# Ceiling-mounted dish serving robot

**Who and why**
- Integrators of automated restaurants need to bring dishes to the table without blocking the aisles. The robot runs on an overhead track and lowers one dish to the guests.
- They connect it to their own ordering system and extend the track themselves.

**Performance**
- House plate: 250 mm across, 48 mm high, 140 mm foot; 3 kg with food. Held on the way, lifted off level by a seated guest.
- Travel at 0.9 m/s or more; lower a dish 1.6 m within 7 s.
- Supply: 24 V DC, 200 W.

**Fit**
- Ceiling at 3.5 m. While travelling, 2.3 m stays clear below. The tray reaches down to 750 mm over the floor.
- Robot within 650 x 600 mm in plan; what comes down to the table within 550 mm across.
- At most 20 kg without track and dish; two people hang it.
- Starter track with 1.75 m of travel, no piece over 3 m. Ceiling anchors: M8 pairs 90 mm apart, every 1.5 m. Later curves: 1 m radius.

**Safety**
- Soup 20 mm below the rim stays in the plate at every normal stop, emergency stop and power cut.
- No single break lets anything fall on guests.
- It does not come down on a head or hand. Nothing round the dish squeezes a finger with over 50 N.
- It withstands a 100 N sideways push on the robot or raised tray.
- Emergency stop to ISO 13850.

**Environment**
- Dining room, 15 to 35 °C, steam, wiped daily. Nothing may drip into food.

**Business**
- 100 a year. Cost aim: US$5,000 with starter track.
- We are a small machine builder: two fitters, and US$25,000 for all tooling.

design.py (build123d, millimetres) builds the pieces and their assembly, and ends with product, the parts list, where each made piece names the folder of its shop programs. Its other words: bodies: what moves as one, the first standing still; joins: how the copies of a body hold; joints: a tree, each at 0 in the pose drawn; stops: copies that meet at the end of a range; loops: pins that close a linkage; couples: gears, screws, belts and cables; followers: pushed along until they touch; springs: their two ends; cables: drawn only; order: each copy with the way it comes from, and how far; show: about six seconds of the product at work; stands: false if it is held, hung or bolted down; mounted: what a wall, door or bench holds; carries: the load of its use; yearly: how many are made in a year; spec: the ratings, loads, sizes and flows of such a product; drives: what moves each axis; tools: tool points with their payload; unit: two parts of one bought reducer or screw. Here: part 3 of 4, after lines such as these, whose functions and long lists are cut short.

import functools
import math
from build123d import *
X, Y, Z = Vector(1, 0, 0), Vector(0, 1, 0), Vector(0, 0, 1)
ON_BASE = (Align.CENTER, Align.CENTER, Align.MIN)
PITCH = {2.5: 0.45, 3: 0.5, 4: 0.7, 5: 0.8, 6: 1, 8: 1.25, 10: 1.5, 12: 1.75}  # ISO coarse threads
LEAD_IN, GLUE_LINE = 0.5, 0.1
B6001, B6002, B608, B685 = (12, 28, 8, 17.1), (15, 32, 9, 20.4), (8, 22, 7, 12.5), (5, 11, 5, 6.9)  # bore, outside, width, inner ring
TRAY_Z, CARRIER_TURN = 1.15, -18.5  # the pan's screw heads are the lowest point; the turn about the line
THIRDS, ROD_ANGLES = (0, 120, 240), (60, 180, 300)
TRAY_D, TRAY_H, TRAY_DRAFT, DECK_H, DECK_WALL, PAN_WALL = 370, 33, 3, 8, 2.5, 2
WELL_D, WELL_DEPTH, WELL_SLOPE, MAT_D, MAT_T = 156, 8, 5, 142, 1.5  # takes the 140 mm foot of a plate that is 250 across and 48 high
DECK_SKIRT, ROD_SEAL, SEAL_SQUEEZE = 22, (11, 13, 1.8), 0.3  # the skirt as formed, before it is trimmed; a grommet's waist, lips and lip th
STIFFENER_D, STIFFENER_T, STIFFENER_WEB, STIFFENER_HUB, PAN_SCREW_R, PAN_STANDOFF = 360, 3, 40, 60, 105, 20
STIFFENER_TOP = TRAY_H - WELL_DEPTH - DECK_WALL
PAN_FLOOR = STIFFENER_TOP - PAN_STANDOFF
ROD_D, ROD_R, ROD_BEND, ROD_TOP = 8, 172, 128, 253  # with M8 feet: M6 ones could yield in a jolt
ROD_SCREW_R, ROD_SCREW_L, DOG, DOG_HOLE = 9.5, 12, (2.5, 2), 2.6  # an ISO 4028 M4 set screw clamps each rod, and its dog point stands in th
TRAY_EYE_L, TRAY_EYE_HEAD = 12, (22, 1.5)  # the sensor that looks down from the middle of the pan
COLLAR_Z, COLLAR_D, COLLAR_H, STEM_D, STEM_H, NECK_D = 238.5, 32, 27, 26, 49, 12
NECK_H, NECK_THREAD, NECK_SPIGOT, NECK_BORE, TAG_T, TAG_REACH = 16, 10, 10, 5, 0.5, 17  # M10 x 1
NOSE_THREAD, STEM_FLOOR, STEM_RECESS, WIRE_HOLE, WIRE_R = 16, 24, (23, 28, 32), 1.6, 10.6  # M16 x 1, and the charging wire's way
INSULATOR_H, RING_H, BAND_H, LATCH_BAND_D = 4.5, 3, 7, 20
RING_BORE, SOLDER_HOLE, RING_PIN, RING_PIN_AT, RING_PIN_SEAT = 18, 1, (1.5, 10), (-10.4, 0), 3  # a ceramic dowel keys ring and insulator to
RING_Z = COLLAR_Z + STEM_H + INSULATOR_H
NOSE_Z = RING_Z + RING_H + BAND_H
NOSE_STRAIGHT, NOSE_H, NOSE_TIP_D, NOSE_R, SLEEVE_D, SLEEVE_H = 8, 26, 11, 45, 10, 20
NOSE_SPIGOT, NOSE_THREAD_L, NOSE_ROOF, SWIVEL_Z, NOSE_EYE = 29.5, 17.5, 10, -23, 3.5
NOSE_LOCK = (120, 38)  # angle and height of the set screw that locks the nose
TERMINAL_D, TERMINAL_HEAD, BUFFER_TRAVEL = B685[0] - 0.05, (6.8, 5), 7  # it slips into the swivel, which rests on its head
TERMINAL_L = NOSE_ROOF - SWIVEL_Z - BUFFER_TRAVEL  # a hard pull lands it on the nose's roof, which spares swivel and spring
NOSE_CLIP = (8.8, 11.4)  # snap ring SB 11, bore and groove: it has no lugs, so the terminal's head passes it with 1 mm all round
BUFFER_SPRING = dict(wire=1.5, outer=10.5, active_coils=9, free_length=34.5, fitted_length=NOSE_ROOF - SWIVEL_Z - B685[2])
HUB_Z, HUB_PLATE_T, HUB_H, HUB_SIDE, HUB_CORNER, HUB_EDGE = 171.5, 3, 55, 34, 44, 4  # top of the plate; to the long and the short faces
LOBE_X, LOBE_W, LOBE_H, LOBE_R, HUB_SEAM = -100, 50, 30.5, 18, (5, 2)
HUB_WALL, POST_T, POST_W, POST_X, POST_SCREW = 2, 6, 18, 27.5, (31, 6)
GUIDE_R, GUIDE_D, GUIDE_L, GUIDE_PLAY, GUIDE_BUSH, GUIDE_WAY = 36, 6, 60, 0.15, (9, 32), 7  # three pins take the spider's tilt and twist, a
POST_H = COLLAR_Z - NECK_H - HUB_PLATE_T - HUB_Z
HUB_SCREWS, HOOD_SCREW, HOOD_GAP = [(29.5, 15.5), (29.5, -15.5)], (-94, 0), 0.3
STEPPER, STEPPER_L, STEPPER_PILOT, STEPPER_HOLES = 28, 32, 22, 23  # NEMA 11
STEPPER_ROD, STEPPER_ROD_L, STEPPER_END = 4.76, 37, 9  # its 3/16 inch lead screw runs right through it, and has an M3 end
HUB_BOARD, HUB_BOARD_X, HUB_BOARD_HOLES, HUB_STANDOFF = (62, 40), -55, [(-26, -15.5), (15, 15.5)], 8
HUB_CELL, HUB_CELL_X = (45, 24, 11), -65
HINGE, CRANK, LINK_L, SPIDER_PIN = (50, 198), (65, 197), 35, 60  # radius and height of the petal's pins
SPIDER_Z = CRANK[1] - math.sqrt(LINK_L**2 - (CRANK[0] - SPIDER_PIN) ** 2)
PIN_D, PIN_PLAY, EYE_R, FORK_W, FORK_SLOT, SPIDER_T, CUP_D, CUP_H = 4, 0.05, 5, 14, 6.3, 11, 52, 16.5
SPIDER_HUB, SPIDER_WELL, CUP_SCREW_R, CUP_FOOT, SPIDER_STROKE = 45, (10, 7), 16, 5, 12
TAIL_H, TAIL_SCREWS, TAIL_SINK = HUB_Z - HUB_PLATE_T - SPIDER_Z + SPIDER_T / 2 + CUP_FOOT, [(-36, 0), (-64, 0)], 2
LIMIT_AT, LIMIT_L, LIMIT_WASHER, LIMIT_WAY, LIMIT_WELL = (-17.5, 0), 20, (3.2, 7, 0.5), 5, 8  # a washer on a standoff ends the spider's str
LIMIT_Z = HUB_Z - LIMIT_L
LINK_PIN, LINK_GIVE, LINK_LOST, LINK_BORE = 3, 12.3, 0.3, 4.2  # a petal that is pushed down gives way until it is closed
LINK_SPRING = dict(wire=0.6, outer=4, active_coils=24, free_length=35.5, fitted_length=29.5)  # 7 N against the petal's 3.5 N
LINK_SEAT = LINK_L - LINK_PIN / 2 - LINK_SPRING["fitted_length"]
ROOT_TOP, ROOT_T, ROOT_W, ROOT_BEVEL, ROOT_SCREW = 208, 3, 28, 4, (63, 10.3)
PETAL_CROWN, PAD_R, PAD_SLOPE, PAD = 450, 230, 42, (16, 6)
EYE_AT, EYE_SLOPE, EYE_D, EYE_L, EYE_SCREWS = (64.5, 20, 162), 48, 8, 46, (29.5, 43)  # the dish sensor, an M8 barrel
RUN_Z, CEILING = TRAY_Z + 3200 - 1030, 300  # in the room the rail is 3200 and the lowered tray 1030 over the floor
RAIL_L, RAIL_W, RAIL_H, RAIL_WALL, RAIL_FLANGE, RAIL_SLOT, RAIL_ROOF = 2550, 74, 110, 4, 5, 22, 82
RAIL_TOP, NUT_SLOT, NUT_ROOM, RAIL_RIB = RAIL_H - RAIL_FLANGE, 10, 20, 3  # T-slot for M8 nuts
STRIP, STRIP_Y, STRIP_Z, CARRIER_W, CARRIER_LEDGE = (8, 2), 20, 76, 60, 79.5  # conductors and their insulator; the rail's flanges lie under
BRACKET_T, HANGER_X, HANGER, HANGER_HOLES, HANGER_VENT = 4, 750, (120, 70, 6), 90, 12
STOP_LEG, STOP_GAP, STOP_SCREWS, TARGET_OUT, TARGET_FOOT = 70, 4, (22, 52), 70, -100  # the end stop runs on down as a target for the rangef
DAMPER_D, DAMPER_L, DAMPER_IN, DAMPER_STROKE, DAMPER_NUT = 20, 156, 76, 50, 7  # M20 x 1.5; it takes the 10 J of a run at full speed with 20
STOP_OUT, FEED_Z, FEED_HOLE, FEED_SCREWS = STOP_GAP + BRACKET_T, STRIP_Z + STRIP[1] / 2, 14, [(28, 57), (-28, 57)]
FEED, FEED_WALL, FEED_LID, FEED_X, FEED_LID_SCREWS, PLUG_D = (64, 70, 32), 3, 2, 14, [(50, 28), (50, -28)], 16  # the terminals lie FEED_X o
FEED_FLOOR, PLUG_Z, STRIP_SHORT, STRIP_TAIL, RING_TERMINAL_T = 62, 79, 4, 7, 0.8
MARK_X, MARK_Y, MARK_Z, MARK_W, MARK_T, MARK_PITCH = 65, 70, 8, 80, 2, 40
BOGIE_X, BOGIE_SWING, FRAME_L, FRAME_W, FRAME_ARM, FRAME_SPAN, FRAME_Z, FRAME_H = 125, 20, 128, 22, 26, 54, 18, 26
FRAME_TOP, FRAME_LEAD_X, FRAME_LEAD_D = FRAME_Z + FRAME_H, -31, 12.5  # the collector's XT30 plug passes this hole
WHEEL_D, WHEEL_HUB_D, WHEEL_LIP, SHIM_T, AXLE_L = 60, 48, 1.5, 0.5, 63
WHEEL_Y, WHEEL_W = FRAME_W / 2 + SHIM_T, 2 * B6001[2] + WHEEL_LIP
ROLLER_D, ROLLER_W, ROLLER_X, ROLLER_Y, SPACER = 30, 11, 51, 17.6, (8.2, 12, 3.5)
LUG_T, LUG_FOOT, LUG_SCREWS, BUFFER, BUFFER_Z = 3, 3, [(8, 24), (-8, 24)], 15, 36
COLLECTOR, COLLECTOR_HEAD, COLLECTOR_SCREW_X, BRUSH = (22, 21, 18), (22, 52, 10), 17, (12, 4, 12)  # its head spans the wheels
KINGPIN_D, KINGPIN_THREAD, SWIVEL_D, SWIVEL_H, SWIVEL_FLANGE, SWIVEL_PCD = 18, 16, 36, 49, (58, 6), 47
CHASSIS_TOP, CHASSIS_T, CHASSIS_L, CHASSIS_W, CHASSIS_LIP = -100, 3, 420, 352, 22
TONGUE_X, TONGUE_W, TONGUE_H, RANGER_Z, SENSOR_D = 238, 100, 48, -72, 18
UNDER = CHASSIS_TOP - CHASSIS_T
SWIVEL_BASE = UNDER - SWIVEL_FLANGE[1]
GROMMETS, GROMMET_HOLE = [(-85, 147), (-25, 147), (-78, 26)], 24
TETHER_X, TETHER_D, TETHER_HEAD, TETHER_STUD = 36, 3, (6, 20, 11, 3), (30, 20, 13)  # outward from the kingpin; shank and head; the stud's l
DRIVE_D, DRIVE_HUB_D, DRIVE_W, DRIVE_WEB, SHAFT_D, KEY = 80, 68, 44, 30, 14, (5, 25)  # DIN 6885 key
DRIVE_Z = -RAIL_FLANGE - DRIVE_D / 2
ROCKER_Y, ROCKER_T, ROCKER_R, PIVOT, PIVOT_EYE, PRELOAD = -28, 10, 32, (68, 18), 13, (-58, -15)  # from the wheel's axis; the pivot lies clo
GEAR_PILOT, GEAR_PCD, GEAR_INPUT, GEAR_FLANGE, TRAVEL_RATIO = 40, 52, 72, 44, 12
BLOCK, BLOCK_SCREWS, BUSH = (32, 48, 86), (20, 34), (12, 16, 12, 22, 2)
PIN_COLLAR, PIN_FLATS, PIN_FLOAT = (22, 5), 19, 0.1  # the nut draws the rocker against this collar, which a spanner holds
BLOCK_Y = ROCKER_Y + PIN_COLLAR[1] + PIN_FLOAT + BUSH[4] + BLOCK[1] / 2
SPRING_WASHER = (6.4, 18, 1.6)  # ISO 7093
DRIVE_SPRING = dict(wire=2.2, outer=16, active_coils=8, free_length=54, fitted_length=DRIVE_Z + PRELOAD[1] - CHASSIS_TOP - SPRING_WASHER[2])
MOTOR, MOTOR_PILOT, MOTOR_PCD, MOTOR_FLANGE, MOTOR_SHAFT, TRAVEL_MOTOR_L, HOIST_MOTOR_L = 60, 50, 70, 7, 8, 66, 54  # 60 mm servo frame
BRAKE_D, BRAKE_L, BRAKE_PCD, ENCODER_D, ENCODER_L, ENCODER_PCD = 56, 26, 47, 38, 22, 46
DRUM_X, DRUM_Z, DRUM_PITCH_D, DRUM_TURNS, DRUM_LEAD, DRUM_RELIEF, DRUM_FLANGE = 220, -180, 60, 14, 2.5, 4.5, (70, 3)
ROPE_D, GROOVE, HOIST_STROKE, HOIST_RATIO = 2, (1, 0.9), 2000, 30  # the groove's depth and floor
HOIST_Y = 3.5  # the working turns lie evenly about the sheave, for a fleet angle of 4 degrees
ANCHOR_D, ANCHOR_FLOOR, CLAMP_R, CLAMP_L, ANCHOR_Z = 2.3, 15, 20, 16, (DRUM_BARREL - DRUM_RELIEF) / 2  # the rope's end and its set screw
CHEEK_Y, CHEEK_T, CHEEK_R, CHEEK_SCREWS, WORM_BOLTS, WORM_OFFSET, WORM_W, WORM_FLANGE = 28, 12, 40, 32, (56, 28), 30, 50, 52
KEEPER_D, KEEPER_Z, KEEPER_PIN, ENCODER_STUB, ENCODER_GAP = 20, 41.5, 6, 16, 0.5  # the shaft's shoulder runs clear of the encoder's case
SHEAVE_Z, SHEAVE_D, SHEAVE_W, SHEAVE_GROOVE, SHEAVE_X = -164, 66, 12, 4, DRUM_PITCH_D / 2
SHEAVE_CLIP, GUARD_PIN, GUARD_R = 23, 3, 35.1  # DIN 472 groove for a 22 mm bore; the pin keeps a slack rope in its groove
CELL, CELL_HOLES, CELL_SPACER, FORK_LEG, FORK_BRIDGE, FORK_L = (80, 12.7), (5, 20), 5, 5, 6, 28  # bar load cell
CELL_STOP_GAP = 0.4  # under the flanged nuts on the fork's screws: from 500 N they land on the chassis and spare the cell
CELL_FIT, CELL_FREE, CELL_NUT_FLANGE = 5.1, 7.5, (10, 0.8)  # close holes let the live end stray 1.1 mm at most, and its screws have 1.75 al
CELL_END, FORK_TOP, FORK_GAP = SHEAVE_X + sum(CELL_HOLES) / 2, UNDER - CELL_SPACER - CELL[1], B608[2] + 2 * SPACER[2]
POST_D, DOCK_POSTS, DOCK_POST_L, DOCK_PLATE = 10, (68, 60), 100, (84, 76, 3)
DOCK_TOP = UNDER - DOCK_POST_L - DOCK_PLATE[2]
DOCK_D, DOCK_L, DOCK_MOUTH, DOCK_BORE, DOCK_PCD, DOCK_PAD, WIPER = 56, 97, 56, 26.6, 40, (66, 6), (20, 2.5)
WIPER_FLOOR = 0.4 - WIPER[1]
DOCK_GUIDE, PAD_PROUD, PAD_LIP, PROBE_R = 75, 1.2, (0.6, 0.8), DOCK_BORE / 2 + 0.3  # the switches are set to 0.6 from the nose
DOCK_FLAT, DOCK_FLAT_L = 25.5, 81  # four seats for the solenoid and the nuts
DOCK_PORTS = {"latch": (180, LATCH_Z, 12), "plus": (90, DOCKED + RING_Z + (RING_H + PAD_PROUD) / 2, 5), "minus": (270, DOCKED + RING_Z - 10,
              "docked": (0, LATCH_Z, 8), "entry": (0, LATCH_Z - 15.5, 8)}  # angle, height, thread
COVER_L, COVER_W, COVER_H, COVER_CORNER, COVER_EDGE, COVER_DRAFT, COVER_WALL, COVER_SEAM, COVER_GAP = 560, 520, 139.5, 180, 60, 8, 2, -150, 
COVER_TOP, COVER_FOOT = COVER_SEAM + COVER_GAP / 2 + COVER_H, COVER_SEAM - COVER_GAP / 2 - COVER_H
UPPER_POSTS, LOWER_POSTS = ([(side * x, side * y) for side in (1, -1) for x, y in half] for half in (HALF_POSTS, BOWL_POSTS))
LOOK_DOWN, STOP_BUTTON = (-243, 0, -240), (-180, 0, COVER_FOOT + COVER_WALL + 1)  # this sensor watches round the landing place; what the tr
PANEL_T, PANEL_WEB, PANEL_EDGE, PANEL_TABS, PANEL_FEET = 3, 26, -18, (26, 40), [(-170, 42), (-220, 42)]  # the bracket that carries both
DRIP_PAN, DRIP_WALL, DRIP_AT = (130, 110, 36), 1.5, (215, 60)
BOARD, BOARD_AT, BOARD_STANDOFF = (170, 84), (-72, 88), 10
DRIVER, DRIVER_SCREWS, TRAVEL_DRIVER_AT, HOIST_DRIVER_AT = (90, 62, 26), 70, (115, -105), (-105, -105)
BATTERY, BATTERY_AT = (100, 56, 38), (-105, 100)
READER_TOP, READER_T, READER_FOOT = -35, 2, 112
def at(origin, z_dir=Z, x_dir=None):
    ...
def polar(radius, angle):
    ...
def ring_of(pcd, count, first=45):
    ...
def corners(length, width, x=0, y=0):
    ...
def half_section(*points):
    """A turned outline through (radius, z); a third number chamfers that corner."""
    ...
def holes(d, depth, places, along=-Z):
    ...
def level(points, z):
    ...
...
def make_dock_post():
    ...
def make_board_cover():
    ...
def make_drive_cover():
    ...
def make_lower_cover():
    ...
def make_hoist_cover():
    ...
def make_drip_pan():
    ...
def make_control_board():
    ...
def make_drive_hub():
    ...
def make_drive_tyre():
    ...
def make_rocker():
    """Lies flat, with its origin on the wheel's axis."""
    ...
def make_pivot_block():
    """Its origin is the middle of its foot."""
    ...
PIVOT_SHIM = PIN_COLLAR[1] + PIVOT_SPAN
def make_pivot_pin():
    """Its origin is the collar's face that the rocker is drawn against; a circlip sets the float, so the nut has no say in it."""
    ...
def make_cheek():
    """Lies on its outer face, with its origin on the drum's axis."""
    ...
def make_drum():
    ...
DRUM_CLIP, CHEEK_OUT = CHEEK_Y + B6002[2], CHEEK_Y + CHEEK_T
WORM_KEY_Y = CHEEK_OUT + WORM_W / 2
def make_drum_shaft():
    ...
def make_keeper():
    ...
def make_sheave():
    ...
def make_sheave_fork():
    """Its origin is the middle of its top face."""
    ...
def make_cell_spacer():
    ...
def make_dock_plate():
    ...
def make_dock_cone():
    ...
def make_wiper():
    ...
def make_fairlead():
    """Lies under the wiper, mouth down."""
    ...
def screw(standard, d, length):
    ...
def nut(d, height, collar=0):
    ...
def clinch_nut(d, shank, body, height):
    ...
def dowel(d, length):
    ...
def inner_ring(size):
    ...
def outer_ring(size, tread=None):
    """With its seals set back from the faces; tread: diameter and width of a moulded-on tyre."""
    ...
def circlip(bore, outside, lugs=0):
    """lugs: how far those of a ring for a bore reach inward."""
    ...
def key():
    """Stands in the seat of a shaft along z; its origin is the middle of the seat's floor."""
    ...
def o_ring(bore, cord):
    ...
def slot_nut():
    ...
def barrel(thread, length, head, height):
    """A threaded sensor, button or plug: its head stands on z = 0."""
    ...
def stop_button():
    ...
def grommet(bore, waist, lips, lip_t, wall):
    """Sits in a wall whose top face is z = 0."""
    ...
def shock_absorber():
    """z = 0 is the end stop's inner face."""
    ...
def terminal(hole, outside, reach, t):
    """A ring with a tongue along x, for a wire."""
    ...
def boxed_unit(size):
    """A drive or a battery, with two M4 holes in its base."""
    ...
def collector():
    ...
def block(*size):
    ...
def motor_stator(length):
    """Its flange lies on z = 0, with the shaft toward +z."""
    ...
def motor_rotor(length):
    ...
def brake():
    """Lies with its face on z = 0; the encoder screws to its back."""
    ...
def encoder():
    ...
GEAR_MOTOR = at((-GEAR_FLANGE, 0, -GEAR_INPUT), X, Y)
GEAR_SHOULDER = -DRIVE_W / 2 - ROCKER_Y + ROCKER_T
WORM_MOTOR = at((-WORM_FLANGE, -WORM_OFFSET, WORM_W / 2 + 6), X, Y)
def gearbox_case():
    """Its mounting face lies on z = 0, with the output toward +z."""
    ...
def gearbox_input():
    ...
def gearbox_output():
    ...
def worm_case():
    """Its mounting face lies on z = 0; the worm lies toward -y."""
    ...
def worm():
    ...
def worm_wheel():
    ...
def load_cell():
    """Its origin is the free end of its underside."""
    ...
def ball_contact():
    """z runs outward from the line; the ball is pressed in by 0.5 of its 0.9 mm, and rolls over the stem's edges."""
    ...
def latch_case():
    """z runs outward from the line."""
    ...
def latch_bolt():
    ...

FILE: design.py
ROD_SEAT = SPIDER_Z + SPIDER_T / 2 - HUB_Z


def stepper_case():
    """A non-captive linear stepper: its rotor is the nut, and it has no nose. Its face lies on z = 0, with the rod's end toward -z."""
    with BuildPart() as case:
        with BuildSketch() as plan:
            Rectangle(STEPPER, STEPPER)
            chamfer(plan.vertices(), 1.2)
        extrude(amount=STEPPER_L)
        Cylinder(STEPPER_PILOT / 2, 2, align=(Align.CENTER, Align.CENTER, Align.MAX))
        holes(STEPPER_ROD + 0.06, STEPPER_L + 2, [(0, 0, STEPPER_L)])
        holes(2.5, 4.5, level(STEPPER_SCREWS, 0), Z)
    return case.part


def stepper_rod():
    """A screwdriver in its slot holds it while the nut is tightened."""
    tip, tail = ROD_SEAT - STEPPER_END, ROD_SEAT + STEPPER_ROD_L
    with BuildPart() as rod:
        revolve(half_section((0, tip), (1.5, tip, 0.3), (1.5, ROD_SEAT), (STEPPER_ROD / 2, ROD_SEAT), (STEPPER_ROD / 2, tail, 0.5), (0, tail)), Axis.Z)
        with Locations((0, 0, tip)):
            Box(3, 0.5, 0.8, align=ON_BASE, mode=Mode.SUBTRACT)
    return rod.part


# ================================================================ Places
TRACK = Pos(0, 0, RUN_Z)
DECK = TRACK * Pos(0, 0, CHASSIS_TOP)
BOGIES = [TRACK * Pos(BOGIE_X, 0), TRACK * Pos(-BOGIE_X, 0) * Rot(0, 0, 180)]
WHEELS = [bogie * at((0, 0, WHEEL_D / 2), way, X) for bogie in BOGIES for way in (Y, -Y)]
ROLLER_SEATS = [bogie * Pos(x, y, FRAME_TOP) for bogie in BOGIES for x, y in ROLLERS]
LUGS = [bogie * at((FRAME_L / 2, 0, 0), X, Y) for bogie in BOGIES]
SWIVELS = [bogie * Pos(0, 0, SWIVEL_BASE) for bogie in BOGIES]
RAIL_ENDS = [TRACK * Rot(0, 0, a) * Pos(RAIL_L / 2, 0, RAIL_TOP) for a in (0, 180)]
DAMPERS = [end * at((STOP_GAP, 0, BUFFER_Z - RAIL_TOP), -X, Y) for end in RAIL_ENDS]
FEED_BOX = TRACK * Pos(RAIL_L / 2 + STOP_OUT, 0)
FEED_TERMINALS, FEED_TOP = [(FEED_X, side * STRIP_Y) for side in (1, -1)], FEED_FLOOR + FEED[2]
HANGERS = [TRACK * Pos(x, 0, 0) for x in (HANGER_X, -HANGER_X)]
SLOT_SCREWS = [*((x + side * HANGER_HOLES / 2, HANGER[2]) for x in (HANGER_X, -HANGER_X) for side in (1, -1)), *((side * (RAIL_L / 2 - x), BRACKET_T) for side in (1, -1) for x in STOP_SCREWS)]
GEARBOX = TRACK * at((0, ROCKER_Y - ROCKER_T, DRIVE_Z), Y, X)
PIVOT_PIN = TRACK * at((PIVOT[0], ROCKER_Y, DRIVE_Z + PIVOT[1]), Y, X)
DRUM = TRACK * at((DRUM_X, HOIST_Y, DRUM_Z), Y, X)
CHEEKS = [TRACK * at((DRUM_X, HOIST_Y + side * CHEEK_OUT, DRUM_Z), -side * Y, side * X) for side in (1, -1)]
WORM_CASE = DRUM * Pos(0, 0, CHEEK_OUT)
MOTORS = [GEARBOX * GEAR_MOTOR, WORM_CASE * WORM_MOTOR]
BRAKES = [motor * at((0, 0, -length), -Z, X) for motor, length in zip(MOTORS, (TRAVEL_MOTOR_L, HOIST_MOTOR_L))]
ENCODERS = [BRAKES[0] * Pos(0, 0, BRAKE_L), CHEEKS[1] * at((0, 0, 0), -Z, Y)]
SHEAVE = TRACK * at((SHEAVE_X, 0, SHEAVE_Z), Y, X)
PORTS = {name: TRACK * at((0, 0, z), polar(1, angle), Z) for name, (angle, z, _) in DOCK_PORTS.items()}
RANGERS = [TRACK * at((side * TONGUE_X, 0, RANGER_Z), side * X, Y) for side in (1, -1)]
READER_SEATS = [TRACK * Pos(x, y, READER_TOP) for x, y in READERS]
LOOKER, BUTTON_SEAT, BOWL = (TRACK * at(p, -Z, X) for p in (LOOK_DOWN, STOP_BUTTON, (0, 0, COVER_FOOT + COVER_H)))
BOARD_Z, SENSOR_L, PROBE_L = UNDER + BOARD_STANDOFF, 36, 30
CARRIER = Pos(0, 0, TRAY_Z) * Rot(0, 0, CARRIER_TURN)
PETALS, RODS = ([CARRIER * Rot(0, 0, a) for a in angles] for angles in (THIRDS, ROD_ANGLES))
PLATE_Z, CUP_Z, HUB_BOARD_Z = HUB_Z - HUB_PLATE_T, SPIDER_Z - SPIDER_T / 2 - CUP_FOOT, HUB_Z - HUB_PLATE_T + HUB_STANDOFF
SWIVEL = CARRIER * Pos(0, 0, NOSE_Z + SWIVEL_Z)
LINKS = [p * at((CRANK[0], 0, CRANK[1]), -Y, (SPIDER_PIN - CRANK[0], 0, SPIDER_Z - CRANK[1])) for p in PETALS]


def from_above(frame, points, z):
    return [frame * Pos(x, y, z) for x, y in points]


def from_below(frame, points, z):
    return [frame * at((x, y, z), -Z, X) for x, y in points]


def each(places, part):
    return [place * part for place in places]


if __name__ == "__main__":
    assembly = Compound(children=[
        TRACK * make_rail(),  # Rail-1
        TRACK * make_conductor_carrier(),  # Conductor carrier-1
        *each(from_above(TRACK, [(0, STRIP_Y), (0, -STRIP_Y)], STRIP_Z), make_conductor()),  # Conductor
        RAIL_ENDS[1] * Pos(0, 0, -RAIL_TOP) * make_conductor_cap(),  # Conductor cap-1
        *each([h * Pos(0, 0, RAIL_TOP) for h in HANGERS] + [h * at((0, 0, CEILING), -Z, Y) for h in HANGERS], make_hanger()),  # Hanger
        *each([h * Pos(0, 0, RAIL_TOP + HANGER[2]) for h in HANGERS], make_hanger_post()),  # Hanger post
        *each(RAIL_ENDS, make_end_stop()),  # End stop
        *each(DAMPERS, shock_absorber()),  # Shock absorber
        *each([d * Pos(0, 0, z) for d in DAMPERS for z in (0, -BRACKET_T - DAMPER_NUT)], nut(DAMPER_D, DAMPER_NUT)),  # Absorber nut
        FEED_BOX * make_feed_box(),  # Feed box-1
        *each([FEED_BOX * at((FEED_WALL, y, z), X) for y, z in FEED_SCREWS] + from_above(FEED_BOX, FEED_TERMINALS, STRIP_Z + STRIP[1] + RING_TERMINAL_T), screw("ISO4762", 4, 8)),  # Feed screw
        *each(from_above(FEED_BOX, FEED_TERMINALS, STRIP_Z), revolved((2, -6), (2.5, -6), (2.5, 0), (2, 0))),  # Terminal insert
        *each(from_above(FEED_BOX, FEED_TERMINALS, STRIP_Z + STRIP[1]), terminal(4.3, 8, 16, RING_TERMINAL_T)),  # Ring terminal
        FEED_BOX * at((FEED[0], 0, PLUG_Z), X) * barrel(PLUG_D, 12, 21, 18),  # Supply plug-1
        FEED_BOX * at((FEED[0] - FEED_WALL, 0, PLUG_Z), -X, Y) * nut(16, 4),  # Plug nut-1
        FEED_BOX * Pos(0, 0, FEED_TOP) * make_feed_lid(),  # Feed lid-1
        *each(from_above(FEED_BOX, FEED_LID_SCREWS, FEED_TOP + FEED_LID), screw("ISO4762", 3, 6)),  # Lid screw
        TRACK * Pos(MARK_X, 0) * make_marker_bracket(),  # Marker bracket-1

        from_below(TRACK, READERS, MARK_Z)[0] * revolved((0, 0), (15, 0), (15, 3, 1), (0, 3)),  # Station tag-1
        from_below(TRACK, READERS, MARK_Z)[1] * block(20, 30, 2),  # Reflector-1
        *each(from_above(TRACK, [(x, 0) for x, _ in SLOT_SCREWS + READERS], RAIL_TOP - RAIL_WALL), slot_nut()),  # Slot nut
        *each([TRACK * Pos(x, 0, RAIL_TOP + t) for x, t in SLOT_SCREWS + [(x, MARK_T) for x, _ in READERS]], screw("ISO4762", 8, 16)),  # Slot screw

        *each(BOGIES, make_bogie_frame()),  # Bogie frame
        *each(BOGIES, make_kingpin()),  # Kingpin
        *each(WHEELS[::2], make_axle()),  # Axle
        *each([w * Pos(0, 0, FRAME_W / 2) for w in WHEELS], tube(12, 18, SHIM_T)),  # Wheel shim
        *each([w * Pos(0, 0, WHEEL_Y) for w in WHEELS], make_wheel_hub()),  # Wheel hub
        *each([w * Pos(0, 0, WHEEL_Y) for w in WHEELS], make_wheel_tyre()),  # Wheel tyre
        *each([w * Pos(0, 0, z) for w in WHEELS for z in (WHEEL_Y, CLIP_Y - B6001[2])], inner_ring(B6001)),  # Wheel bearing inner
        *each([w * Pos(0, 0, z) for w in WHEELS for z in (WHEEL_Y, CLIP_Y - B6001[2])], outer_ring(B6001)),  # Wheel bearing outer
        *each([w * Pos(0, 0, CLIP_Y + 0.05) for w in WHEELS], circlip(11.5, 16)),  # Wheel circlip
        *each(ROLLER_SEATS + [SHEAVE * Pos(0, 0, z) for z in (-FORK_GAP / 2, B608[2] / 2)], make_spacer()),  # Spacer
        *each([r * Pos(0, 0, SPACER[2]) for r in ROLLER_SEATS], inner_ring(B608)),  # Guide roller inner
        *each([r * Pos(0, 0, SPACER[2]) for r in ROLLER_SEATS], outer_ring(B608, (ROLLER_D, ROLLER_W))),  # Guide roller
        *each([r * Pos(0, 0, SPACER[2] + B608[2]) for r in ROLLER_SEATS], screw("ISO4762", 8, 25)),  # Roller screw
        *each(LUGS, make_lug()),  # Anti-drop lug
        *each([p for lug in LUGS for p in from_above(lug, LUG_SCREWS, LUG_T)], screw("ISO4762", 4, 12)),  # Lug screw
        *each([lug * Pos(0, BUFFER_Z, LUG_T) for lug in LUGS], barrel(4, 10, BUFFER, BUFFER)),  # Buffer
        *each([b * Pos(0, 0, FRAME_TOP) for b in BOGIES], collector()),  # Collector
        *each([b * Pos(0, y, STRIP_Z - BRUSH[2]) for b in BOGIES for y in (STRIP_Y, -STRIP_Y)], block(*BRUSH)),  # Brush
        *each([b * Pos(x, 0, FRAME_TOP + 4) for b in BOGIES for x in (COLLECTOR_SCREW_X, -COLLECTOR_SCREW_X)], screw("ISO4762", 4, 12)),  # Collector screw
        *each([b * Pos(TETHER_X, 0, FRAME_TOP) for b in BOGIES], barrel(*TETHER_HEAD)),  # Tether head
        *each(from_above(DECK, TETHER_FEET, -TETHER_STUD[2]), dowel(6, TETHER_STUD[0])),  # Tether stud
        *each(from_above(DECK, TETHER_FEET, 0), nut(6, 3)),  # Tether nut
        *each(from_below(TRACK, TETHER_FEET, UNDER), nut(6, 5.2, 1.8)),  # Tether lock nut
        *each(SWIVELS, make_swivel_housing()),  # Swivel housing
        *each([s * Pos(0, 0, z) for s in SWIVELS for z in (0, SWIVEL_H - B6001[2])], inner_ring(B6001)),  # Swivel bearing inner
        *each([s * Pos(0, 0, z) for s in SWIVELS for z in (0, SWIVEL_H - B6001[2])], outer_ring(B6001)),  # Swivel bearing outer
        *each([s * Pos(0, 0, B6001[2]) for s in SWIVELS], make_swivel_sleeve()),  # Swivel sleeve
        *each([s * at((0, 0, 0), -Z) for s in SWIVELS] + [PIVOT_PIN * at((0, 0, -ROCKER_T), -Z)], tube(10.5, 20, 2)),  # Pin washer
        *each([s * at((0, 0, -2), -Z) for s in SWIVELS] + [PIVOT_PIN * at((0, 0, -ROCKER_T - 2), -Z)], nut(10, 8.4, 3)),  # Pin nut
        *each(from_above(DECK, SWIVEL_SCREWS, 0), screw("ISO4762", 4, 10)),  # Swivel screw

        DECK * make_chassis(),  # Chassis-1
        *each(from_above(DECK, GROMMETS, 0), grommet(GROMMET_HOLE - 4, GROMMET_HOLE, GROMMET_HOLE + 5, 2, CHASSIS_T)),  # Grommet
        *each(from_above(TRACK, BOARD_FEET, UNDER), tube(3, 4.2, BOARD_STANDOFF)),  # Board standoff
        TRACK * Pos(*BOARD_AT, BOARD_Z) * make_control_board(),  # Control board-1
        *each(from_above(TRACK, BOARD_FEET, BOARD_Z + 1.6), screw("ISO4762", 3, 6)),  # Board screw
        *each([DECK * Pos(TRAVEL_DRIVER_AT), *from_below(TRACK, [HOIST_DRIVER_AT], UNDER)], boxed_unit(DRIVER)),  # Motor drive
        from_below(TRACK, [BATTERY_AT], UNDER)[0] * boxed_unit(BATTERY),  # Backup battery-1
        *each(from_below(TRACK, UNIT_FEET[:2], UNDER) + from_above(DECK, UNIT_FEET[2:], 0), screw("ISO7380", 4, 10)),  # Unit screw
        TRACK * Pos(MARK_X, 0) * make_reader_bracket(),  # Reader bracket-1
        *each(from_below(TRACK, READER_FEET, UNDER) + from_above(DECK, PANEL_FEET, 0), clinch_nut(4, 5.4, 7.9, 2)),  # Clinch nut
        *each(from_above(DECK, READER_FEET, READER_T), screw("ISO4762", 4, 10)),  # Reader screw
        READER_SEATS[0] * barrel(SENSOR_D, SENSOR_L, 22, 22),  # Tag reader-1
        READER_SEATS[1] * barrel(SENSOR_D, SENSOR_L, 22, 22),  # Stop mark sensor-1
        *each(RANGERS, barrel(SENSOR_D, SENSOR_L, 22, 22)),  # Rangefinder
        TRACK * make_button_bracket(),  # Button bracket-1
        *each(from_below(TRACK, PANEL_FEET, UNDER - PANEL_T), screw("ISO4762", 4, 10)),  # Bracket screw
        LOOKER * barrel(SENSOR_D, SENSOR_L, 22, 22),  # Area sensor-1
        *each([p * at((0, 0, -t), -Z, X) for p, t in zip([*READER_SEATS, *RANGERS, LOOKER], (READER_T, READER_T, CHASSIS_T, CHASSIS_T, PANEL_T))], nut(18, 4)),  # Sensor nut
        BUTTON_SEAT * stop_button(),  # Stop button-1
        BUTTON_SEAT * at((0, 0, -PANEL_T), -Z, X) * nut(22, 5),  # Button nut-1
        *each(from_above(DECK, UPPER_POSTS, 0), make_upper_post()),  # Upper post
        *each(from_below(TRACK, LOWER_POSTS, UNDER), make_lower_post()),  # Lower post
        *each(from_below(TRACK, corners(*DOCK_POSTS), UNDER), make_dock_post()),  # Dock post
        *each(from_below(TRACK, UPPER_POSTS, UNDER) + from_above(DECK, LOWER_POSTS + corners(*DOCK_POSTS), 0) + from_below(TRACK, corners(*DOCK_POSTS), DOCK_TOP), screw("ISO4762", 4, 12)),  # Post screw
        TRACK * Pos(0, 0, COVER_TOP - COVER_H) * make_board_cover(),  # Board cover-1
        TRACK * Pos(0, 0, COVER_TOP - COVER_H) * Rot(0, 0, 180) * make_drive_cover(),  # Drive cover-1
        BOWL * make_lower_cover(),  # Lower cover-1
        BOWL * make_hoist_cover(),  # Hoist cover-1
        TRACK * at((*DRIP_AT, COVER_FOOT + COVER_WALL + GLUE_LINE + DRIP_PAN[2]), -Z, X) * make_drip_pan(),  # Drip pan-1
        *each(from_above(TRACK, UPPER_POSTS, COVER_TOP) + from_below(TRACK, LOWER_POSTS, COVER_FOOT), screw("ISO7380", 4, 10)),  # Cover screw

        DECK * Pos(PIVOT[0], BLOCK_Y) * make_pivot_block(),  # Pivot block-1
        *each(from_below(TRACK, BLOCK_FEET, UNDER), screw("ISO4762", 5, 12)),  # Block screw
        *each([PIVOT_PIN * Pos(0, 0, PIN_COLLAR[1] + PIN_FLOAT), PIVOT_PIN * at((0, 0, PIVOT_SHIM - PIN_FLOAT), -Z)], revolved((BUSH[0] / 2, 0), (BUSH[3] / 2, 0), (BUSH[3] / 2, BUSH[4]), (BUSH[1] / 2, BUSH[4]), (BUSH[1] / 2, BUSH[2], LEAD_IN), (BUSH[0] / 2, BUSH[2]))),  # Pivot bush
        PIVOT_PIN * make_pivot_pin(),  # Pivot pin-1
        PIVOT_PIN * Pos(0, 0, PIVOT_SHIM) * tube(12, 18, SHIM_T),  # Pivot shim-1
        PIVOT_PIN * Pos(0, 0, PIVOT_SHIM + SHIM_T + 0.05) * circlip(11.5, 16),  # Pivot circlip-1
        TRACK * at((0, ROCKER_Y, DRIVE_Z), -Y, X) * make_rocker(),  # Rocker-1
        DECK * Pos(SPRING_AT) * coil(DRIVE_SPRING),  # Drive spring-1
        DECK * Pos(*SPRING_AT, DRIVE_SPRING["fitted_length"]) * tube(*SPRING_WASHER),  # Spring washer-1
        *each([DECK * Pos(SPRING_AT), *from_below(DECK, [SPRING_AT], DRIVE_SPRING["fitted_length"])], screw("ISO4762", 6, 12)),  # Spring seat screw
        from_below(TRACK, [SPRING_AT], UNDER)[0] * nut(6, 5.2, 1.8),  # Spring seat nut-1
        GEARBOX * gearbox_case(),  # Gearbox case-1
        GEARBOX * gearbox_output(),  # Gearbox output-1
        MOTORS[0] * gearbox_input(),  # Gearbox input-1
        *each(from_above(GEARBOX, ring_of(GEAR_PCD, 4), ROCKER_T), screw("ISO4762", 5, 16)),  # Gearbox screw
        GEARBOX * Pos(0, 0, GEAR_SHOULDER) * make_drive_hub(),  # Drive hub-1
        GEARBOX * Pos(0, 0, GEAR_SHOULDER) * make_drive_tyre(),  # Drive tyre-1
        GEARBOX * Pos(0, 0, GEAR_SHOULDER + DRIVE_WEB) * tube(5.5, 22, 2.5),  # Shaft washer-1
        GEARBOX * Pos(0, 0, GEAR_SHOULDER + DRIVE_WEB + 2.5) * screw("ISO4762", 5, 12),  # Shaft screw-1
        *each([GEARBOX * Pos(SHAFT_D / 2 - 3, 0, GEAR_SHOULDER + DRIVE_WEB / 2), DRUM * Pos(B6002[0] / 2 - 3, 0, 0), DRUM * Pos(SHAFT_D / 2 - 3, 0, WORM_KEY_Y)], key()),  # Key
        MOTORS[0] * motor_stator(TRAVEL_MOTOR_L),  # Travel stator-1
        MOTORS[0] * motor_rotor(TRAVEL_MOTOR_L),  # Travel rotor-1
        MOTORS[1] * motor_stator(HOIST_MOTOR_L),  # Hoist stator-1
        MOTORS[1] * motor_rotor(HOIST_MOTOR_L),  # Hoist rotor-1
        *each([p for motor in MOTORS for p in from_below(motor, ring_of(MOTOR_PCD, 4), -MOTOR_FLANGE)], screw("ISO4762", 4, 16)),  # Motor screw
        *each(BRAKES, brake()),  # Brake
        *each([p for place in BRAKES for p in from_above(place, ring_of(BRAKE_PCD, 3, -30), 6)], screw("ISO4762", 3, 12)),  # Brake screw
        ENCODERS[0] * encoder(),  # Travel encoder-1
        ENCODERS[1] * encoder(),  # Drum encoder-1
        *each([p for place in ENCODERS for p in from_above(place, ring_of(ENCODER_PCD, 2, 0), 2)], screw("ISO4762", 3, 8)),  # Encoder screw

        *each(CHEEKS, make_cheek()),  # Cheek
        *each(from_above(DECK, CHEEK_TOPS, 0), screw("ISO4762", 5, 12)),  # Cheek screw
        *each([c * Pos(0, 0, CHEEK_T - B6002[2]) for c in CHEEKS], inner_ring(B6002)),  # Drum bearing inner
        *each([c * Pos(0, 0, CHEEK_T - B6002[2]) for c in CHEEKS], outer_ring(B6002)),  # Drum bearing outer
        *each([c * Pos(0, 0, CHEEK_T - B6002[2] - 1.05) for c in CHEEKS], circlip(14.3, 19.5)),  # Drum circlip
        DRUM * make_drum_shaft(),  # Drum shaft-1
        DRUM * make_drum(),  # Drum-1
        DRUM * at((-ROPE_D / 2 - CLAMP_L, -CLAMP_R, ANCHOR_Z), -X) * screw("ISO4026", 4, CLAMP_L),  # Rope clamp screw-1
        CHEEKS[0] * Pos(0, KEEPER_Z) * dowel(KEEPER_PIN, 2 * CHEEK_OUT),  # Keeper pin-1
        CHEEKS[0] * Pos(0, KEEPER_Z, CHEEK_OUT) * make_keeper(),  # Keeper roller-1
        WORM_CASE * worm_case(),  # Worm case-1
        WORM_CASE * worm_wheel(),  # Worm wheel-1
        MOTORS[1] * worm(),  # Worm-1
        *each(from_above(WORM_CASE, corners(*WORM_BOLTS), WORM_W), screw("ISO4762", 5, 60)),  # Reducer screw
        TRACK * Pos(sum(x for x, _ in CELL_ROOT) / 2, 0, UNDER - CELL_SPACER) * make_cell_spacer(),  # Cell spacer-1
        TRACK * Pos(CELL_END, 0, FORK_TOP) * load_cell(),  # Load cell-1
        *each(from_above(DECK, CELL_ROOT, 0), screw("ISO4762", 5, 20)),  # Cell screw
        TRACK * Pos(SHEAVE_X, 0, FORK_TOP) * make_sheave_fork(),  # Sheave fork-1
        *each(from_below(TRACK, CELL_TIP, FORK_TOP - FORK_BRIDGE), screw("ISO7380", 4, 35)),  # Fork screw
        *each(from_above(DECK, CELL_TIP, CELL_STOP_GAP), nut(4, 4, 1.7) + tube(4, *CELL_NUT_FLANGE)),  # Overload nut
        SHEAVE * make_sheave(),  # Sheave-1
        SHEAVE * Pos(0, 0, -B608[2] / 2) * inner_ring(B608),  # Sheave bearing inner-1
        SHEAVE * Pos(0, 0, -B608[2] / 2) * outer_ring(B608),  # Sheave bearing outer-1
        SHEAVE * Pos(0, 0, B608[2] / 2 + 0.05) * circlip(18.6, SHEAVE_CLIP, 4.2),  # Sheave circlip-1
        SHEAVE * Pos(0, -GUARD_R, -FORK_GAP / 2 - FORK_LEG) * dowel(GUARD_PIN, FORK_GAP + 2 * FORK_LEG),  # Guard pin-1
        SHEAVE * at((0, 0, -FORK_GAP / 2 - FORK_LEG), -Z) * screw("ISO4762", 8, 35),  # Sheave screw-1
        SHEAVE * Pos(0, 0, FORK_GAP / 2 + FORK_LEG) * nut(8, 6.8, 2.4),  # Sheave nut-1
        TRACK * Pos(0, 0, DOCK_TOP) * make_dock_plate(),  # Dock plate-1
        TRACK * Pos(0, 0, DOCK_TOP) * make_dock_cone(),  # Dock cone-1
        TRACK * at((0, 0, DOCK_TOP + WIPER_FLOOR), -Z) * make_fairlead(),  # Fairlead-1
        TRACK * Pos(0, 0, DOCK_TOP + WIPER_FLOOR) * make_wiper(),  # Wiper-1
        *each(from_above(TRACK, ring_of(DOCK_PCD, 4), DOCK_TOP + DOCK_PLATE[2]), screw("ISO4762", 4, 12)),  # Cone screw
        TRACK * Pos(0, 0, DOCK_TOP - DOCK_L + DOCK_PAD[1] / 2 - PAD_PROUD) * o_ring(*DOCK_PAD),  # Dock pad-1
        PORTS["latch"] * latch_case(),  # Latch solenoid-1
        PORTS["latch"] * latch_bolt(),  # Latch bolt-1
        *each([PORTS[name] for name in ("plus", "minus")], ball_contact()),  # Charging contact
        *each([PORTS[name] * Pos(0, 0, DOCK_FLAT) for name in ("plus", "minus")], nut(5, 2.7)),  # Contact nut
        *each([PORTS[name] * Pos(0, 0, PROBE_R) for name in ("docked", "entry")], dowel(8, PROBE_L)),  # Dock switch
        *each([PORTS[name] * Pos(0, 0, DOCK_FLAT) for name in ("docked", "entry")], nut(8, 4)),  # Switch nut

        SWIVEL * revolved((0, -TERMINAL_HEAD[1]), (TERMINAL_HEAD[0] / 2, -TERMINAL_HEAD[1]), (TERMINAL_HEAD[0] / 2, 0), (TERMINAL_D / 2, 0), (TERMINAL_D / 2, TERMINAL_L), (0, TERMINAL_L)),  # Rope terminal-1
        SWIVEL * inner_ring(B685),  # Line swivel inner-1
        SWIVEL * outer_ring(B685),  # Line swivel outer-1
        SWIVEL * Pos(0, 0, -1) * circlip(*NOSE_CLIP),  # Nose circlip-1
        SWIVEL * Pos(0, 0, B685[2]) * coil(BUFFER_SPRING),  # Buffer spring-1
        CARRIER * Pos(0, 0, NOSE_Z) * make_nose(),  # Nose-1
        CARRIER * Pos(0, 0, NOSE_Z + NOSE_H) * make_rope_sleeve(),  # Rope sleeve-1
        CARRIER * Pos(0, 0, RING_Z + RING_H) * make_latch_band(),  # Latch band-1
        CARRIER * Pos(0, 0, RING_Z) * make_charging_ring(),  # Charging ring-1
        CARRIER * Pos(0, 0, RING_Z - INSULATOR_H) * make_insulator(),  # Insulator-1
        CARRIER * Pos(*RING_PIN_AT, COLLAR_Z + STEM_H - RING_PIN_SEAT) * dowel(*RING_PIN),  # Ring pin-1
        CARRIER * Pos(0, 0, COLLAR_Z) * make_stem(),  # Stem-1
        CARRIER * at((*polar(STEM_D / 2, NOSE_LOCK[0]), COLLAR_Z + NOSE_LOCK[1]), polar(1, NOSE_LOCK[0])) * screw("ISO4026", 3, 5),  # Nose set screw-1
        *each(RODS, make_rod()),  # Rod
        *each([r * at((ROD_SCREW_R, 0, ROD_TOP - ROD_D / 2 + DOG[1] - ROD_SCREW_L), -Z) for r in RODS], screw("ISO4028", 4, ROD_SCREW_L)),  # Rod set screw
        CARRIER * Pos(0, 0, TRAY_H - DECK_H) * make_tray_deck(),  # Tray deck-1
        *each([r * Pos(ROD_R, 0, TRAY_H - SEAL_SQUEEZE) for r in RODS], grommet(ROD_D - 2 * SEAL_SQUEEZE, *ROD_SEAL, DECK_WALL - 2 * SEAL_SQUEEZE)),  # Rod seal
        CARRIER * Pos(0, 0, TRAY_H - WELL_DEPTH) * make_mat(),  # Mat-1
        CARRIER * Pos(0, 0, STIFFENER_TOP - STIFFENER_T) * make_stiffener(),  # Stiffener-1
        *each([r * Pos(ROD_R, 0, STIFFENER_TOP) for r in RODS], nut(8, 4)),  # Rod thin nut
        *each([r * at((ROD_R, 0, STIFFENER_TOP - STIFFENER_T), -Z, X) for r in RODS], nut(8, 6.8, 2.4)),  # Rod lock nut
        *each([r * Pos(PAN_SCREW_R, 0, PAN_FLOOR) for r in RODS], tube(3, 4.2, PAN_STANDOFF)),  # Pan standoff
        CARRIER * at((0, 0, PAN_FLOOR - PAN_WALL + PAN_H), -Z, X) * make_tray_pan(),  # Tray pan-1
        CARRIER * at((0, 0, PAN_FLOOR - PAN_WALL), -Z, X) * barrel(SENSOR_D, TRAY_EYE_L, *TRAY_EYE_HEAD),  # Tray sensor-1
        CARRIER * Pos(0, 0, PAN_FLOOR) * nut(18, 4),  # Tray sensor nut-1
        *each([r * at((PAN_SCREW_R, 0, PAN_FLOOR - PAN_WALL), -Z) for r in RODS], screw("ISO7380", 3, 8)),  # Pan screw
        CARRIER * Pos(0, 0, HUB_Z) * make_hub_cover(),  # Hub cover-1
        CARRIER * Pos(0, 0, HUB_Z) * make_battery_hood(),  # Battery hood-1
        *each(from_below(CARRIER, [*HUB_SCREWS, HOOD_SCREW], HUB_Z) + [p * at(seat, -Z) for p in PETALS for seat in PETAL_INSERTS] + from_above(FEED_BOX, FEED_LID_SCREWS, FEED_TOP), revolved((1.5, -4), (2, -4), (2, 0), (1.5, 0))),  # Insert
        CARRIER * Pos(0, 0, HUB_Z + POST_H) * make_hub_yoke(),  # Hub yoke-1
        CARRIER * at((0, 0, HUB_Z + POST_H), -Z, -X) * terminal(10.5, 17, TAG_REACH, TAG_T),  # Solder tag-1
        CARRIER * at((0, 0, HUB_Z + POST_H - TAG_T), -Z, X) * nut(10, 5),  # Neck nut-1
        *each([p * at((0, 0, HUB_Z), -Y, X) for p in PETALS], make_hinge_post()),  # Hinge post
        *each(from_above(CARRIER, GUIDES, HUB_Z), make_guide_bush()),  # Guide bush
        *each(from_above(CARRIER, POST_HOLES, HUB_Z + POST_H + HUB_PLATE_T), screw("ISO7380", 3, 8)),  # Yoke screw
        CARRIER * Pos(0, 0, PLATE_Z) * make_hub_plate(),  # Hub plate-1
        *each(from_below(CARRIER, PLATE_SCREWS, PLATE_Z), screw("ISO10642", 3, 8)),  # Plate screw
        CARRIER * Pos(0, 0, HUB_Z) * stepper_case(),  # Petal stepper-1
        CARRIER * Pos(0, 0, HUB_Z) * stepper_rod(),  # Stepper rod-1
        *each(from_below(CARRIER, STEPPER_SCREWS, PLATE_Z), screw("ISO10642", 2.5, 6)),  # Stepper screw
        *each(from_above(CARRIER, HUB_STANDOFFS, PLATE_Z), tube(3, 4.2, HUB_STANDOFF)),  # Hub standoff
        *each(from_above(CARRIER, TAIL_SCREWS, HUB_Z), clinch_nut(3, 4.2, 6.3, 1.5)),  # Tail nut
        CARRIER * at((*LIMIT_AT, HUB_Z), -Z) * tube(3, 4.2, LIMIT_L),  # Limit standoff-1
        CARRIER * at((*LIMIT_AT, LIMIT_Z), -Z) * tube(*LIMIT_WASHER),  # Limit washer-1
        CARRIER * at((*LIMIT_AT, LIMIT_Z - LIMIT_WASHER[2]), -Z) * screw("ISO7380", 3, 8),  # Limit screw-1
        CARRIER * Pos(HUB_BOARD_X, 0, HUB_BOARD_Z) * make_hub_board(),  # Hub board-1
        *each(from_above(CARRIER, HUB_STANDOFFS, HUB_BOARD_Z + 1.6), screw("ISO4762", 3, 6)),  # Hub board screw
        CARRIER * Pos(HUB_CELL_X, 0, HUB_Z + LOBE_H - HUB_WALL - HUB_CELL[2]) * block(*HUB_CELL),  # Hub battery-1
        CARRIER * Pos(0, 0, SPIDER_Z) * make_spider(),  # Spider-1
        *each(from_above(CARRIER, GUIDES, SPIDER_Z - SPIDER_T / 2), dowel(GUIDE_D, GUIDE_L)),  # Guide pin
        CARRIER * at((0, 0, SPIDER_Z - SPIDER_T / 2 + SPIDER_WELL[1]), -Z) * nut(3, 2.4, 1.6),  # Spider nut-1
        CARRIER * Pos(0, 0, CUP_Z) * make_cup(),  # Cup-1
        *each([p * at((CUP_SCREW_R, 0, CUP_Z), -Z) for p in PETALS], screw("ISO10642", 3, 12)),  # Cup screw
        CARRIER * Pos(0, 0, CUP_Z) * make_cup_tail(),  # Cup tail-1

        *each(from_below(CARRIER, TAIL_SCREWS, CUP_Z + TAIL_SINK), screw("ISO7380", 3, 20)),  # Tail screw
        CARRIER * Pos(0, 0, SPIDER_Z) * make_sensor_arm(),  # Sensor arm-1
        *each([CARRIER * at((x, FORK_W / 2 + 3, SPIDER_Z), Y) for x in EYE_SCREWS], screw("ISO7380", 3, 10)),  # Sensor arm screw
        CARRIER * Pos(0, 0, SPIDER_Z) * EYE_PLACE * Pos(0, 0, -EYE_L / 2) * dowel(EYE_D, EYE_L),  # Dish sensor-1
        *each([link * Pos(0, 0, -POST_T / 2) for link in LINKS], make_link()),  # Link
        *each([link * at((LINK_SEAT, 0, 0), X) for link in LINKS], coil(LINK_SPRING)),  # Link spring
        *each([p * at((SPIDER_PIN, FORK_W / 2, SPIDER_Z), -Y) for p in PETALS], dowel(LINK_PIN, FORK_W)),  # Link pin
        *each([p * Pos(HINGE[0], 0, HINGE[1]) for p in PETALS], make_petal_root()),  # Petal root
        *each([p * at((x, FORK_W / 2, z), -Y) for x, z in (HINGE, CRANK) for p in PETALS], dowel(PIN_D, FORK_W)),  # Pin
        *each(PETALS, make_petal()),  # Petal
        *each([p * at((ROOT_SCREW[0], side * ROOT_SCREW[1], ROOT_TOP - ROOT_T), -Z) for p in PETALS for side in (1, -1)], screw("ISO4762", 3, 8)),  # Petal screw
        *each([p * PAD_PLACE for p in PETALS], revolved((0, -PAD[1]), (0.25 * PAD[0], -PAD[1]), (0.42 * PAD[0], -0.7 * PAD[1]), (PAD[0] / 2, 0), (0, 0))),  # Petal pad
        *each(PETALS, petal_liner()),  # Petal liner
    ])


# ================================================================ Product
MAGENTA, ALU, DARK, STEEL, BLACK = "#e0109a paint", "aluminium", "dark grey anodised aluminium", "stainless steel", "black plastic"
TRAVEL_GEAR = "right-angle planetary gearbox 12:1, 60 frame, 14 mm keyed shaft, lip seal, food-grade grease"
TRAVEL_MOTOR, HOIST_MOTOR = "brushless servo motor 24 V 100 W 3000 rpm 0.32 N m, 60 frame", "brushless motor 24 V 60 W 3000 rpm 0.19 N m with Hall sensors, 60 frame"
WORM_GEAR, ROLLER = "worm gearbox reducer 30:1, size 30, 14 mm hollow shaft, sealed", "polyurethane-tyred 608 ball bearing roller 8 x 30 x 11"
LATCH, BRUSHES = "solenoid locking bolt 24 V 5 W, spring-closed, 4 mm bolt, 4 mm stroke, M12, with monitoring contact", "twin current collector 24 V 15 A with sprung carbon brushes"
LINEAR = "non-captive linear stepper actuator NEMA 11, 5 V 0.4 A, back-drivable lead screw 4.76 x 5.08 with M3 end, 35 N"
TETHER = "tether of 3 mm stainless wire rope, 109 mm free between a swaged dome head and a swaged M6 stud"


def made(name, material, finish, **more):
    return name, {"folder": name.lower().replace(" ", "_").replace("-", "_"), "material": material, "finish": finish, **more}


def bought(name, sold_as, finish=None, grams=None, threads=None, **more):
    return name, {k: v for k, v in dict(bought=sold_as, finish=finish, grams=grams, threads=threads, **more).items() if v}


def thread(d, start, length, along=-Z, male=False, pitch=None):
    return {"male": male, "d": d, "pitch": pitch or PITCH[d], "from": list(start), "to": list(Vector(start) + along * length)}


def tappings(d, places, length, along=-Z):
    return [thread(d, p, length, along) for p in places]


def flange_tappings(place):
    return tappings(4, [(place * Pos(p)).position for p in ring_of(MOTOR_PCD, 4)], 12, place.z_axis.direction)


BARREL_THREAD = [thread(SENSOR_D, (0, 0, 0), SENSOR_L, male=True, pitch=1)]
UNIT_THREADS = tappings(4, [(side * DRIVER_SCREWS / 2, 0, 0) for side in (1, -1)], 8, Z)
PIECES = dict([
    made("Rail", "aluminium 6063-T6", ALU), made("Conductor carrier", "PVC", "grey plastic"), made("Conductor", "copper", "copper"), made("Conductor cap", "PA12", BLACK),
    made("Hanger", "mild steel S235", "zinc steel"), made("Hanger post", "mild steel S235", "zinc steel"), made("End stop", "mild steel S235", "zinc steel"), made("Marker bracket", "aluminium 5052-H32", ALU),
    made("Feed box", "PA12", BLACK), made("Feed lid", "PA12", BLACK),
    made("Bogie frame", "aluminium 6061-T6", ALU), made("Kingpin", "stainless steel 303", STEEL), made("Axle", "stainless steel 303", STEEL),
    made("Wheel hub", "aluminium 6061-T6", ALU), made("Wheel tyre", "TPU", "#d98a1e plastic"), made("Spacer", "stainless steel 303", STEEL),
    made("Anti-drop lug", "stainless steel 304", STEEL), made("Swivel housing", "aluminium 6061-T6", ALU), made("Swivel sleeve", "stainless steel 303", STEEL),
    made("Chassis", "aluminium 5052-H32", ALU), made("Control board", "FR4", "green"), made("Reader bracket", "aluminium 5052-H32", ALU), made("Button bracket", "aluminium 5052-H32", ALU),
    made("Upper post", "aluminium 6061-T6", ALU), made("Lower post", "aluminium 6061-T6", ALU), made("Dock post", "aluminium 6061-T6", ALU),
    made("Board cover", "ABS V0", "white plastic"), made("Drive cover", "ABS V0", "white plastic"), made("Lower cover", "ABS V0", "white plastic"), made("Hoist cover", "ABS V0", "white plastic"),
    made("Drip pan", "ABS V0", "white plastic"),
    made("Pivot block", "aluminium 6061-T6", ALU), made("Pivot pin", "stainless steel 303", STEEL), made("Rocker", "aluminium 6061-T6", ALU),
    made("Drive spring", "stainless steel 304", STEEL), made("Drive hub", "aluminium 6061-T6", ALU), made("Drive tyre", "TPU", "#d98a1e plastic"),
    made("Cheek", "aluminium 6061-T6", ALU), made("Drum shaft", "stainless steel 303", STEEL), made("Drum", "aluminium 6061-T6", ALU),
    made("Keeper roller", "acetal (POM)", "white plastic"), made("Cell spacer", "aluminium 5052-H32", ALU), made("Sheave fork", "aluminium 6061-T6", ALU),
    made("Sheave", "acetal (POM)", "white plastic"), made("Dock plate", "aluminium 5052-H32", ALU), made("Dock cone", "acetal (POM)", BLACK), made("Wiper", "felt", "white felt"),
    made("Fairlead", "acetal (POM)", "white plastic"), made("Rope sleeve", "acetal (POM)", "white plastic"), made("Guide bush", "PTFE", "white plastic"),
    made("Buffer spring", "stainless steel 304", STEEL), made("Link spring", "stainless steel 304", STEEL), made("Battery hood", "PA12", MAGENTA),
    made("Nose", "stainless steel 303", "polished stainless steel", threads=[thread(NOSE_THREAD, (0, 0, -NOSE_SPIGOT), NOSE_THREAD_L, Z, True, 1)]),
    made("Stem", "stainless steel 303", "polished stainless steel", threads=[thread(NOSE_THREAD, (0, 0, STEM_H), STEM_H - STEM_RECESS[2], pitch=1)]),
    made("Latch band", "acetal (POM)", BLACK), made("Charging ring", "brass C360", "nickel"), made("Insulator", "acetal (POM)", BLACK),
    made("Rod", "stainless steel 304", "polished stainless steel"), made("Tray deck", "ABS", "#15151c plastic"), made("Tray pan", "ABS", "#2a1458 plastic"),
    made("Mat", "silicone", "#1d2a33 rubber"), made("Stiffener", "aluminium 5052-H32", ALU), made("Hub cover", "PA12", MAGENTA), made("Hub yoke", "aluminium 5052-H32", ALU),
    made("Hinge post", "aluminium 6061-T6", DARK), made("Hub plate", "aluminium 5052-H32", ALU), made("Hub board", "FR4", "green"),
    made("Spider", "aluminium 6061-T6", ALU), made("Cup", "PA12", MAGENTA), made("Cup tail", "PA12", MAGENTA), made("Sensor arm", "PA12", "grey plastic"),
    made("Link", "aluminium 6061-T6", DARK), made("Petal root", "aluminium 6061-T6", DARK), made("Petal", "PC-ABS", "#e0109a plastic"),

    *(bought(name, sold_as) for sold_as, names in {
        "ISO4762 M3x6": ["Board screw", "Hub board screw", "Lid screw"], "ISO4762 M3x8": ["Encoder screw", "Petal screw"], "ISO4762 M3x12": ["Brake screw"],
        "ISO4762 M4x8": ["Feed screw"], "ISO4762 M4x10": ["Swivel screw", "Reader screw", "Bracket screw"], "ISO4762 M4x12": ["Lug screw", "Collector screw", "Post screw", "Cone screw"], "ISO4762 M4x16": ["Motor screw"],
        "ISO4762 M5x12": ["Block screw", "Shaft screw", "Cheek screw"], "ISO4762 M5x16": ["Gearbox screw"], "ISO4762 M5x20": ["Cell screw"], "ISO4762 M5x60": ["Reducer screw"],
        "ISO4762 M6x12": ["Spring seat screw"], "ISO4762 M8x16": ["Slot screw"], "ISO4762 M8x25": ["Roller screw"], "ISO4762 M8x35": ["Sheave screw"], "ISO7040 M8": ["Sheave nut", "Rod lock nut"],
        "ISO7380 M3x8": ["Pan screw", "Yoke screw", "Limit screw"], "ISO7380 M3x10": ["Sensor arm screw"], "ISO7380 M3x20": ["Tail screw"], "ISO7380 M4x10": ["Unit screw", "Cover screw"], "ISO7380 M4x35": ["Fork screw"],
        "ISO10642 M2.5x6": ["Stepper screw"], "ISO10642 M3x8": ["Plate screw"], "ISO10642 M3x12": ["Cup screw"], "ISO4026 M3x5": ["Nose set screw"], "ISO4026 M4x16": ["Rope clamp screw"],
        "ISO10511 M3": ["Spider nut"], "ISO7040 M10": ["Pin nut"], "ISO7040 M6": ["Spring seat nut", "Tether lock nut"], "ISO4035 M5": ["Contact nut"], "ISO4035 M6": ["Tether nut"], "ISO4035 M8": ["Rod thin nut"], "ISO4035 M10x1": ["Neck nut"], "ISO4035 M8x1": ["Switch nut"],
        "ISO7089 M10": ["Pin washer"], "ISO7089 M3": ["Limit washer"], "ISO2338 6x60": ["Guide pin"], "ISO2338 6x80": ["Keeper pin"], "ISO2338 4x14": ["Pin"], "ISO2338 3x14": ["Link pin"], "ISO2338 3x24": ["Guard pin"],
        "INSERT M3x4": ["Insert"], "INSERT M4x6": ["Terminal insert"], "CLINCH M3": ["Tail nut"], "CLINCH M4": ["Clinch nut"],
        f"STANDOFF M3x{BOARD_STANDOFF}": ["Board standoff"], f"STANDOFF M3x{HUB_STANDOFF}": ["Hub standoff"], f"STANDOFF M3x{PAN_STANDOFF}": ["Pan standoff"],
        "BEARING 6001": ["Wheel bearing inner", "Wheel bearing outer", "Swivel bearing inner", "Swivel bearing outer"], "BEARING 6002": ["Drum bearing inner", "Drum bearing outer"],
        "BEARING 608": ["Sheave bearing inner", "Sheave bearing outer"], "BEARING 685": ["Line swivel inner", "Line swivel outer"],
    }.items() for name in names),
    bought("Limit standoff", f"STANDOFF M3x{LIMIT_L}"),
    bought("Rod set screw", "ISO 4028 dog point set screw M4x12, A2", STEEL, 0.8, [thread(4, (0, 0, 0), ROD_SCREW_L - DOG[1], male=True)]),
    bought("Overload nut", "flanged nylon-insert lock nut M4, 10 mm flange", "zinc steel", 1.3, tappings(4, [(0, 0, 0)], 4, Z)),
    bought("Petal pad", "FOOT 16x6", "black rubber"), bought("Dock pad", "silicone buffer ring, 6 mm cord, stretched 5 percent onto a 66 mm seat", "black rubber", 7, material="silicone"),
    bought("Petal liner", "self-adhesive food-grade silicone strip 16 x 4, 28 long", "black rubber", 2, material="silicone"),
    bought("Rod seal", "food-grade silicone grommet 7.4 in 11 x 1.9", "black rubber", 0.5, material="silicone"),
    bought("Ring pin", "zirconia ceramic dowel pin 1.5 x 10", "white plastic", 0.1), bought("Solder tag", "tinned brass solder tag M10", "nickel", 0.8, material="brass C260"),
    bought("Ring terminal", "crimp ring terminal M4 for 2.5 mm2", "nickel", 0.7, material="copper"),
    bought("Shock absorber", "self-compensating hydraulic shock absorber M20x1.5, 50 mm stroke, 60 J", "blackened steel", 250, [thread(DAMPER_D, (0, 0, DAMPER_IN - DAMPER_STROKE - 14), DAMPER_L, male=True, pitch=1.5)]),
    bought("Absorber nut", "lock nut M20x1.5", "zinc steel", 14, [thread(DAMPER_D, (0, 0, DAMPER_NUT), DAMPER_NUT, pitch=1.5)]),
    bought("Spring washer", "ISO 7093 large washer 6.4x18x1.6", "zinc steel", 2.8),
    bought("Supply plug", "panel plug M16, 2 poles, keyed, 24 V 20 A", BLACK, 25, [thread(PLUG_D, (0, 0, 0), 12, male=True, pitch=1.5)]),
    bought("Plug nut", "lock nut M16x1.5", "nickel", 4, [thread(PLUG_D, (0, 0, 4), 4, pitch=1.5)]),
    *(bought(name, "lock nut M18x1", "nickel", 6, [thread(SENSOR_D, (0, 0, 4), 4, pitch=1)]) for name in ("Sensor nut", "Tray sensor nut")),
    bought("Button nut", "lock nut M22x1", BLACK, 2, [thread(22, (0, 0, 5), 5, pitch=1)]),
    bought("Slot nut", "T-slot nut M8", "zinc steel", 21, tappings(8, [(0, 0, 0)], 8)),
    bought("Station tag", "self-adhesive on-metal RFID disc tag 30 mm", BLACK, 3), bought("Reflector", "self-adhesive reflector 20 x 30", "white plastic", 1),
    *(bought(f"{place} shim", "DIN 988 shim washer 12x18x0.5", "steel", 0.6) for place in ("Wheel", "Pivot")), bought("Shaft washer", "shaft end washer 5.5x22x2.5", "zinc steel", 7),
    *(bought(f"{place} circlip", "DIN 471 circlip 12x1", "blackened steel", 0.5, material="spring steel", flexible=True) for place in ("Wheel", "Pivot")),
    bought("Drum circlip", "DIN 471 circlip 15x1", "blackened steel", 0.7, material="spring steel", flexible=True),
    bought("Nose circlip", "flat snap ring for bores SB 11, without lugs, 1.3 x 1", "steel", 0.3, material="stainless spring steel 301", flexible=True),
    bought("Sheave circlip", "DIN 472 circlip 22x1", "blackened steel", 1, material="spring steel", flexible=True),
    bought("Key", "DIN 6885 A parallel key 5x5x25", "steel", 4.7, material="steel C45"),
    bought("Guide roller inner", ROLLER, "steel", 4), bought("Guide roller", ROLLER, "#d98a1e plastic", 13),
    bought("Buffer", "rubber buffer 15 x 15 with M4 stud", "black rubber", 6, [thread(4, (0, 0, 0), 10, male=True)]),
    bought("Tether head", TETHER, STEEL, 7), bought("Tether stud", TETHER, STEEL, 7, [thread(6, (0, 0, 0), TETHER_STUD[1], Z, True)]),
    bought("Collector", BRUSHES, BLACK, 25), bought("Brush", BRUSHES, "dark grey", 3),
    bought("Grommet", "rubber grommet 20 in 24 x 3", "black rubber", 2, material="rubber EPDM"),
    bought("Pivot bush", "flanged sintered bronze bush 12x16x12", "bronze", 10, material="sintered bronze"),
    bought("Motor drive", "brushless servo drive 24 V 10 A, 20 A peak, CAN, with braking resistor", "black anodised aluminium", 220, UNIT_THREADS),
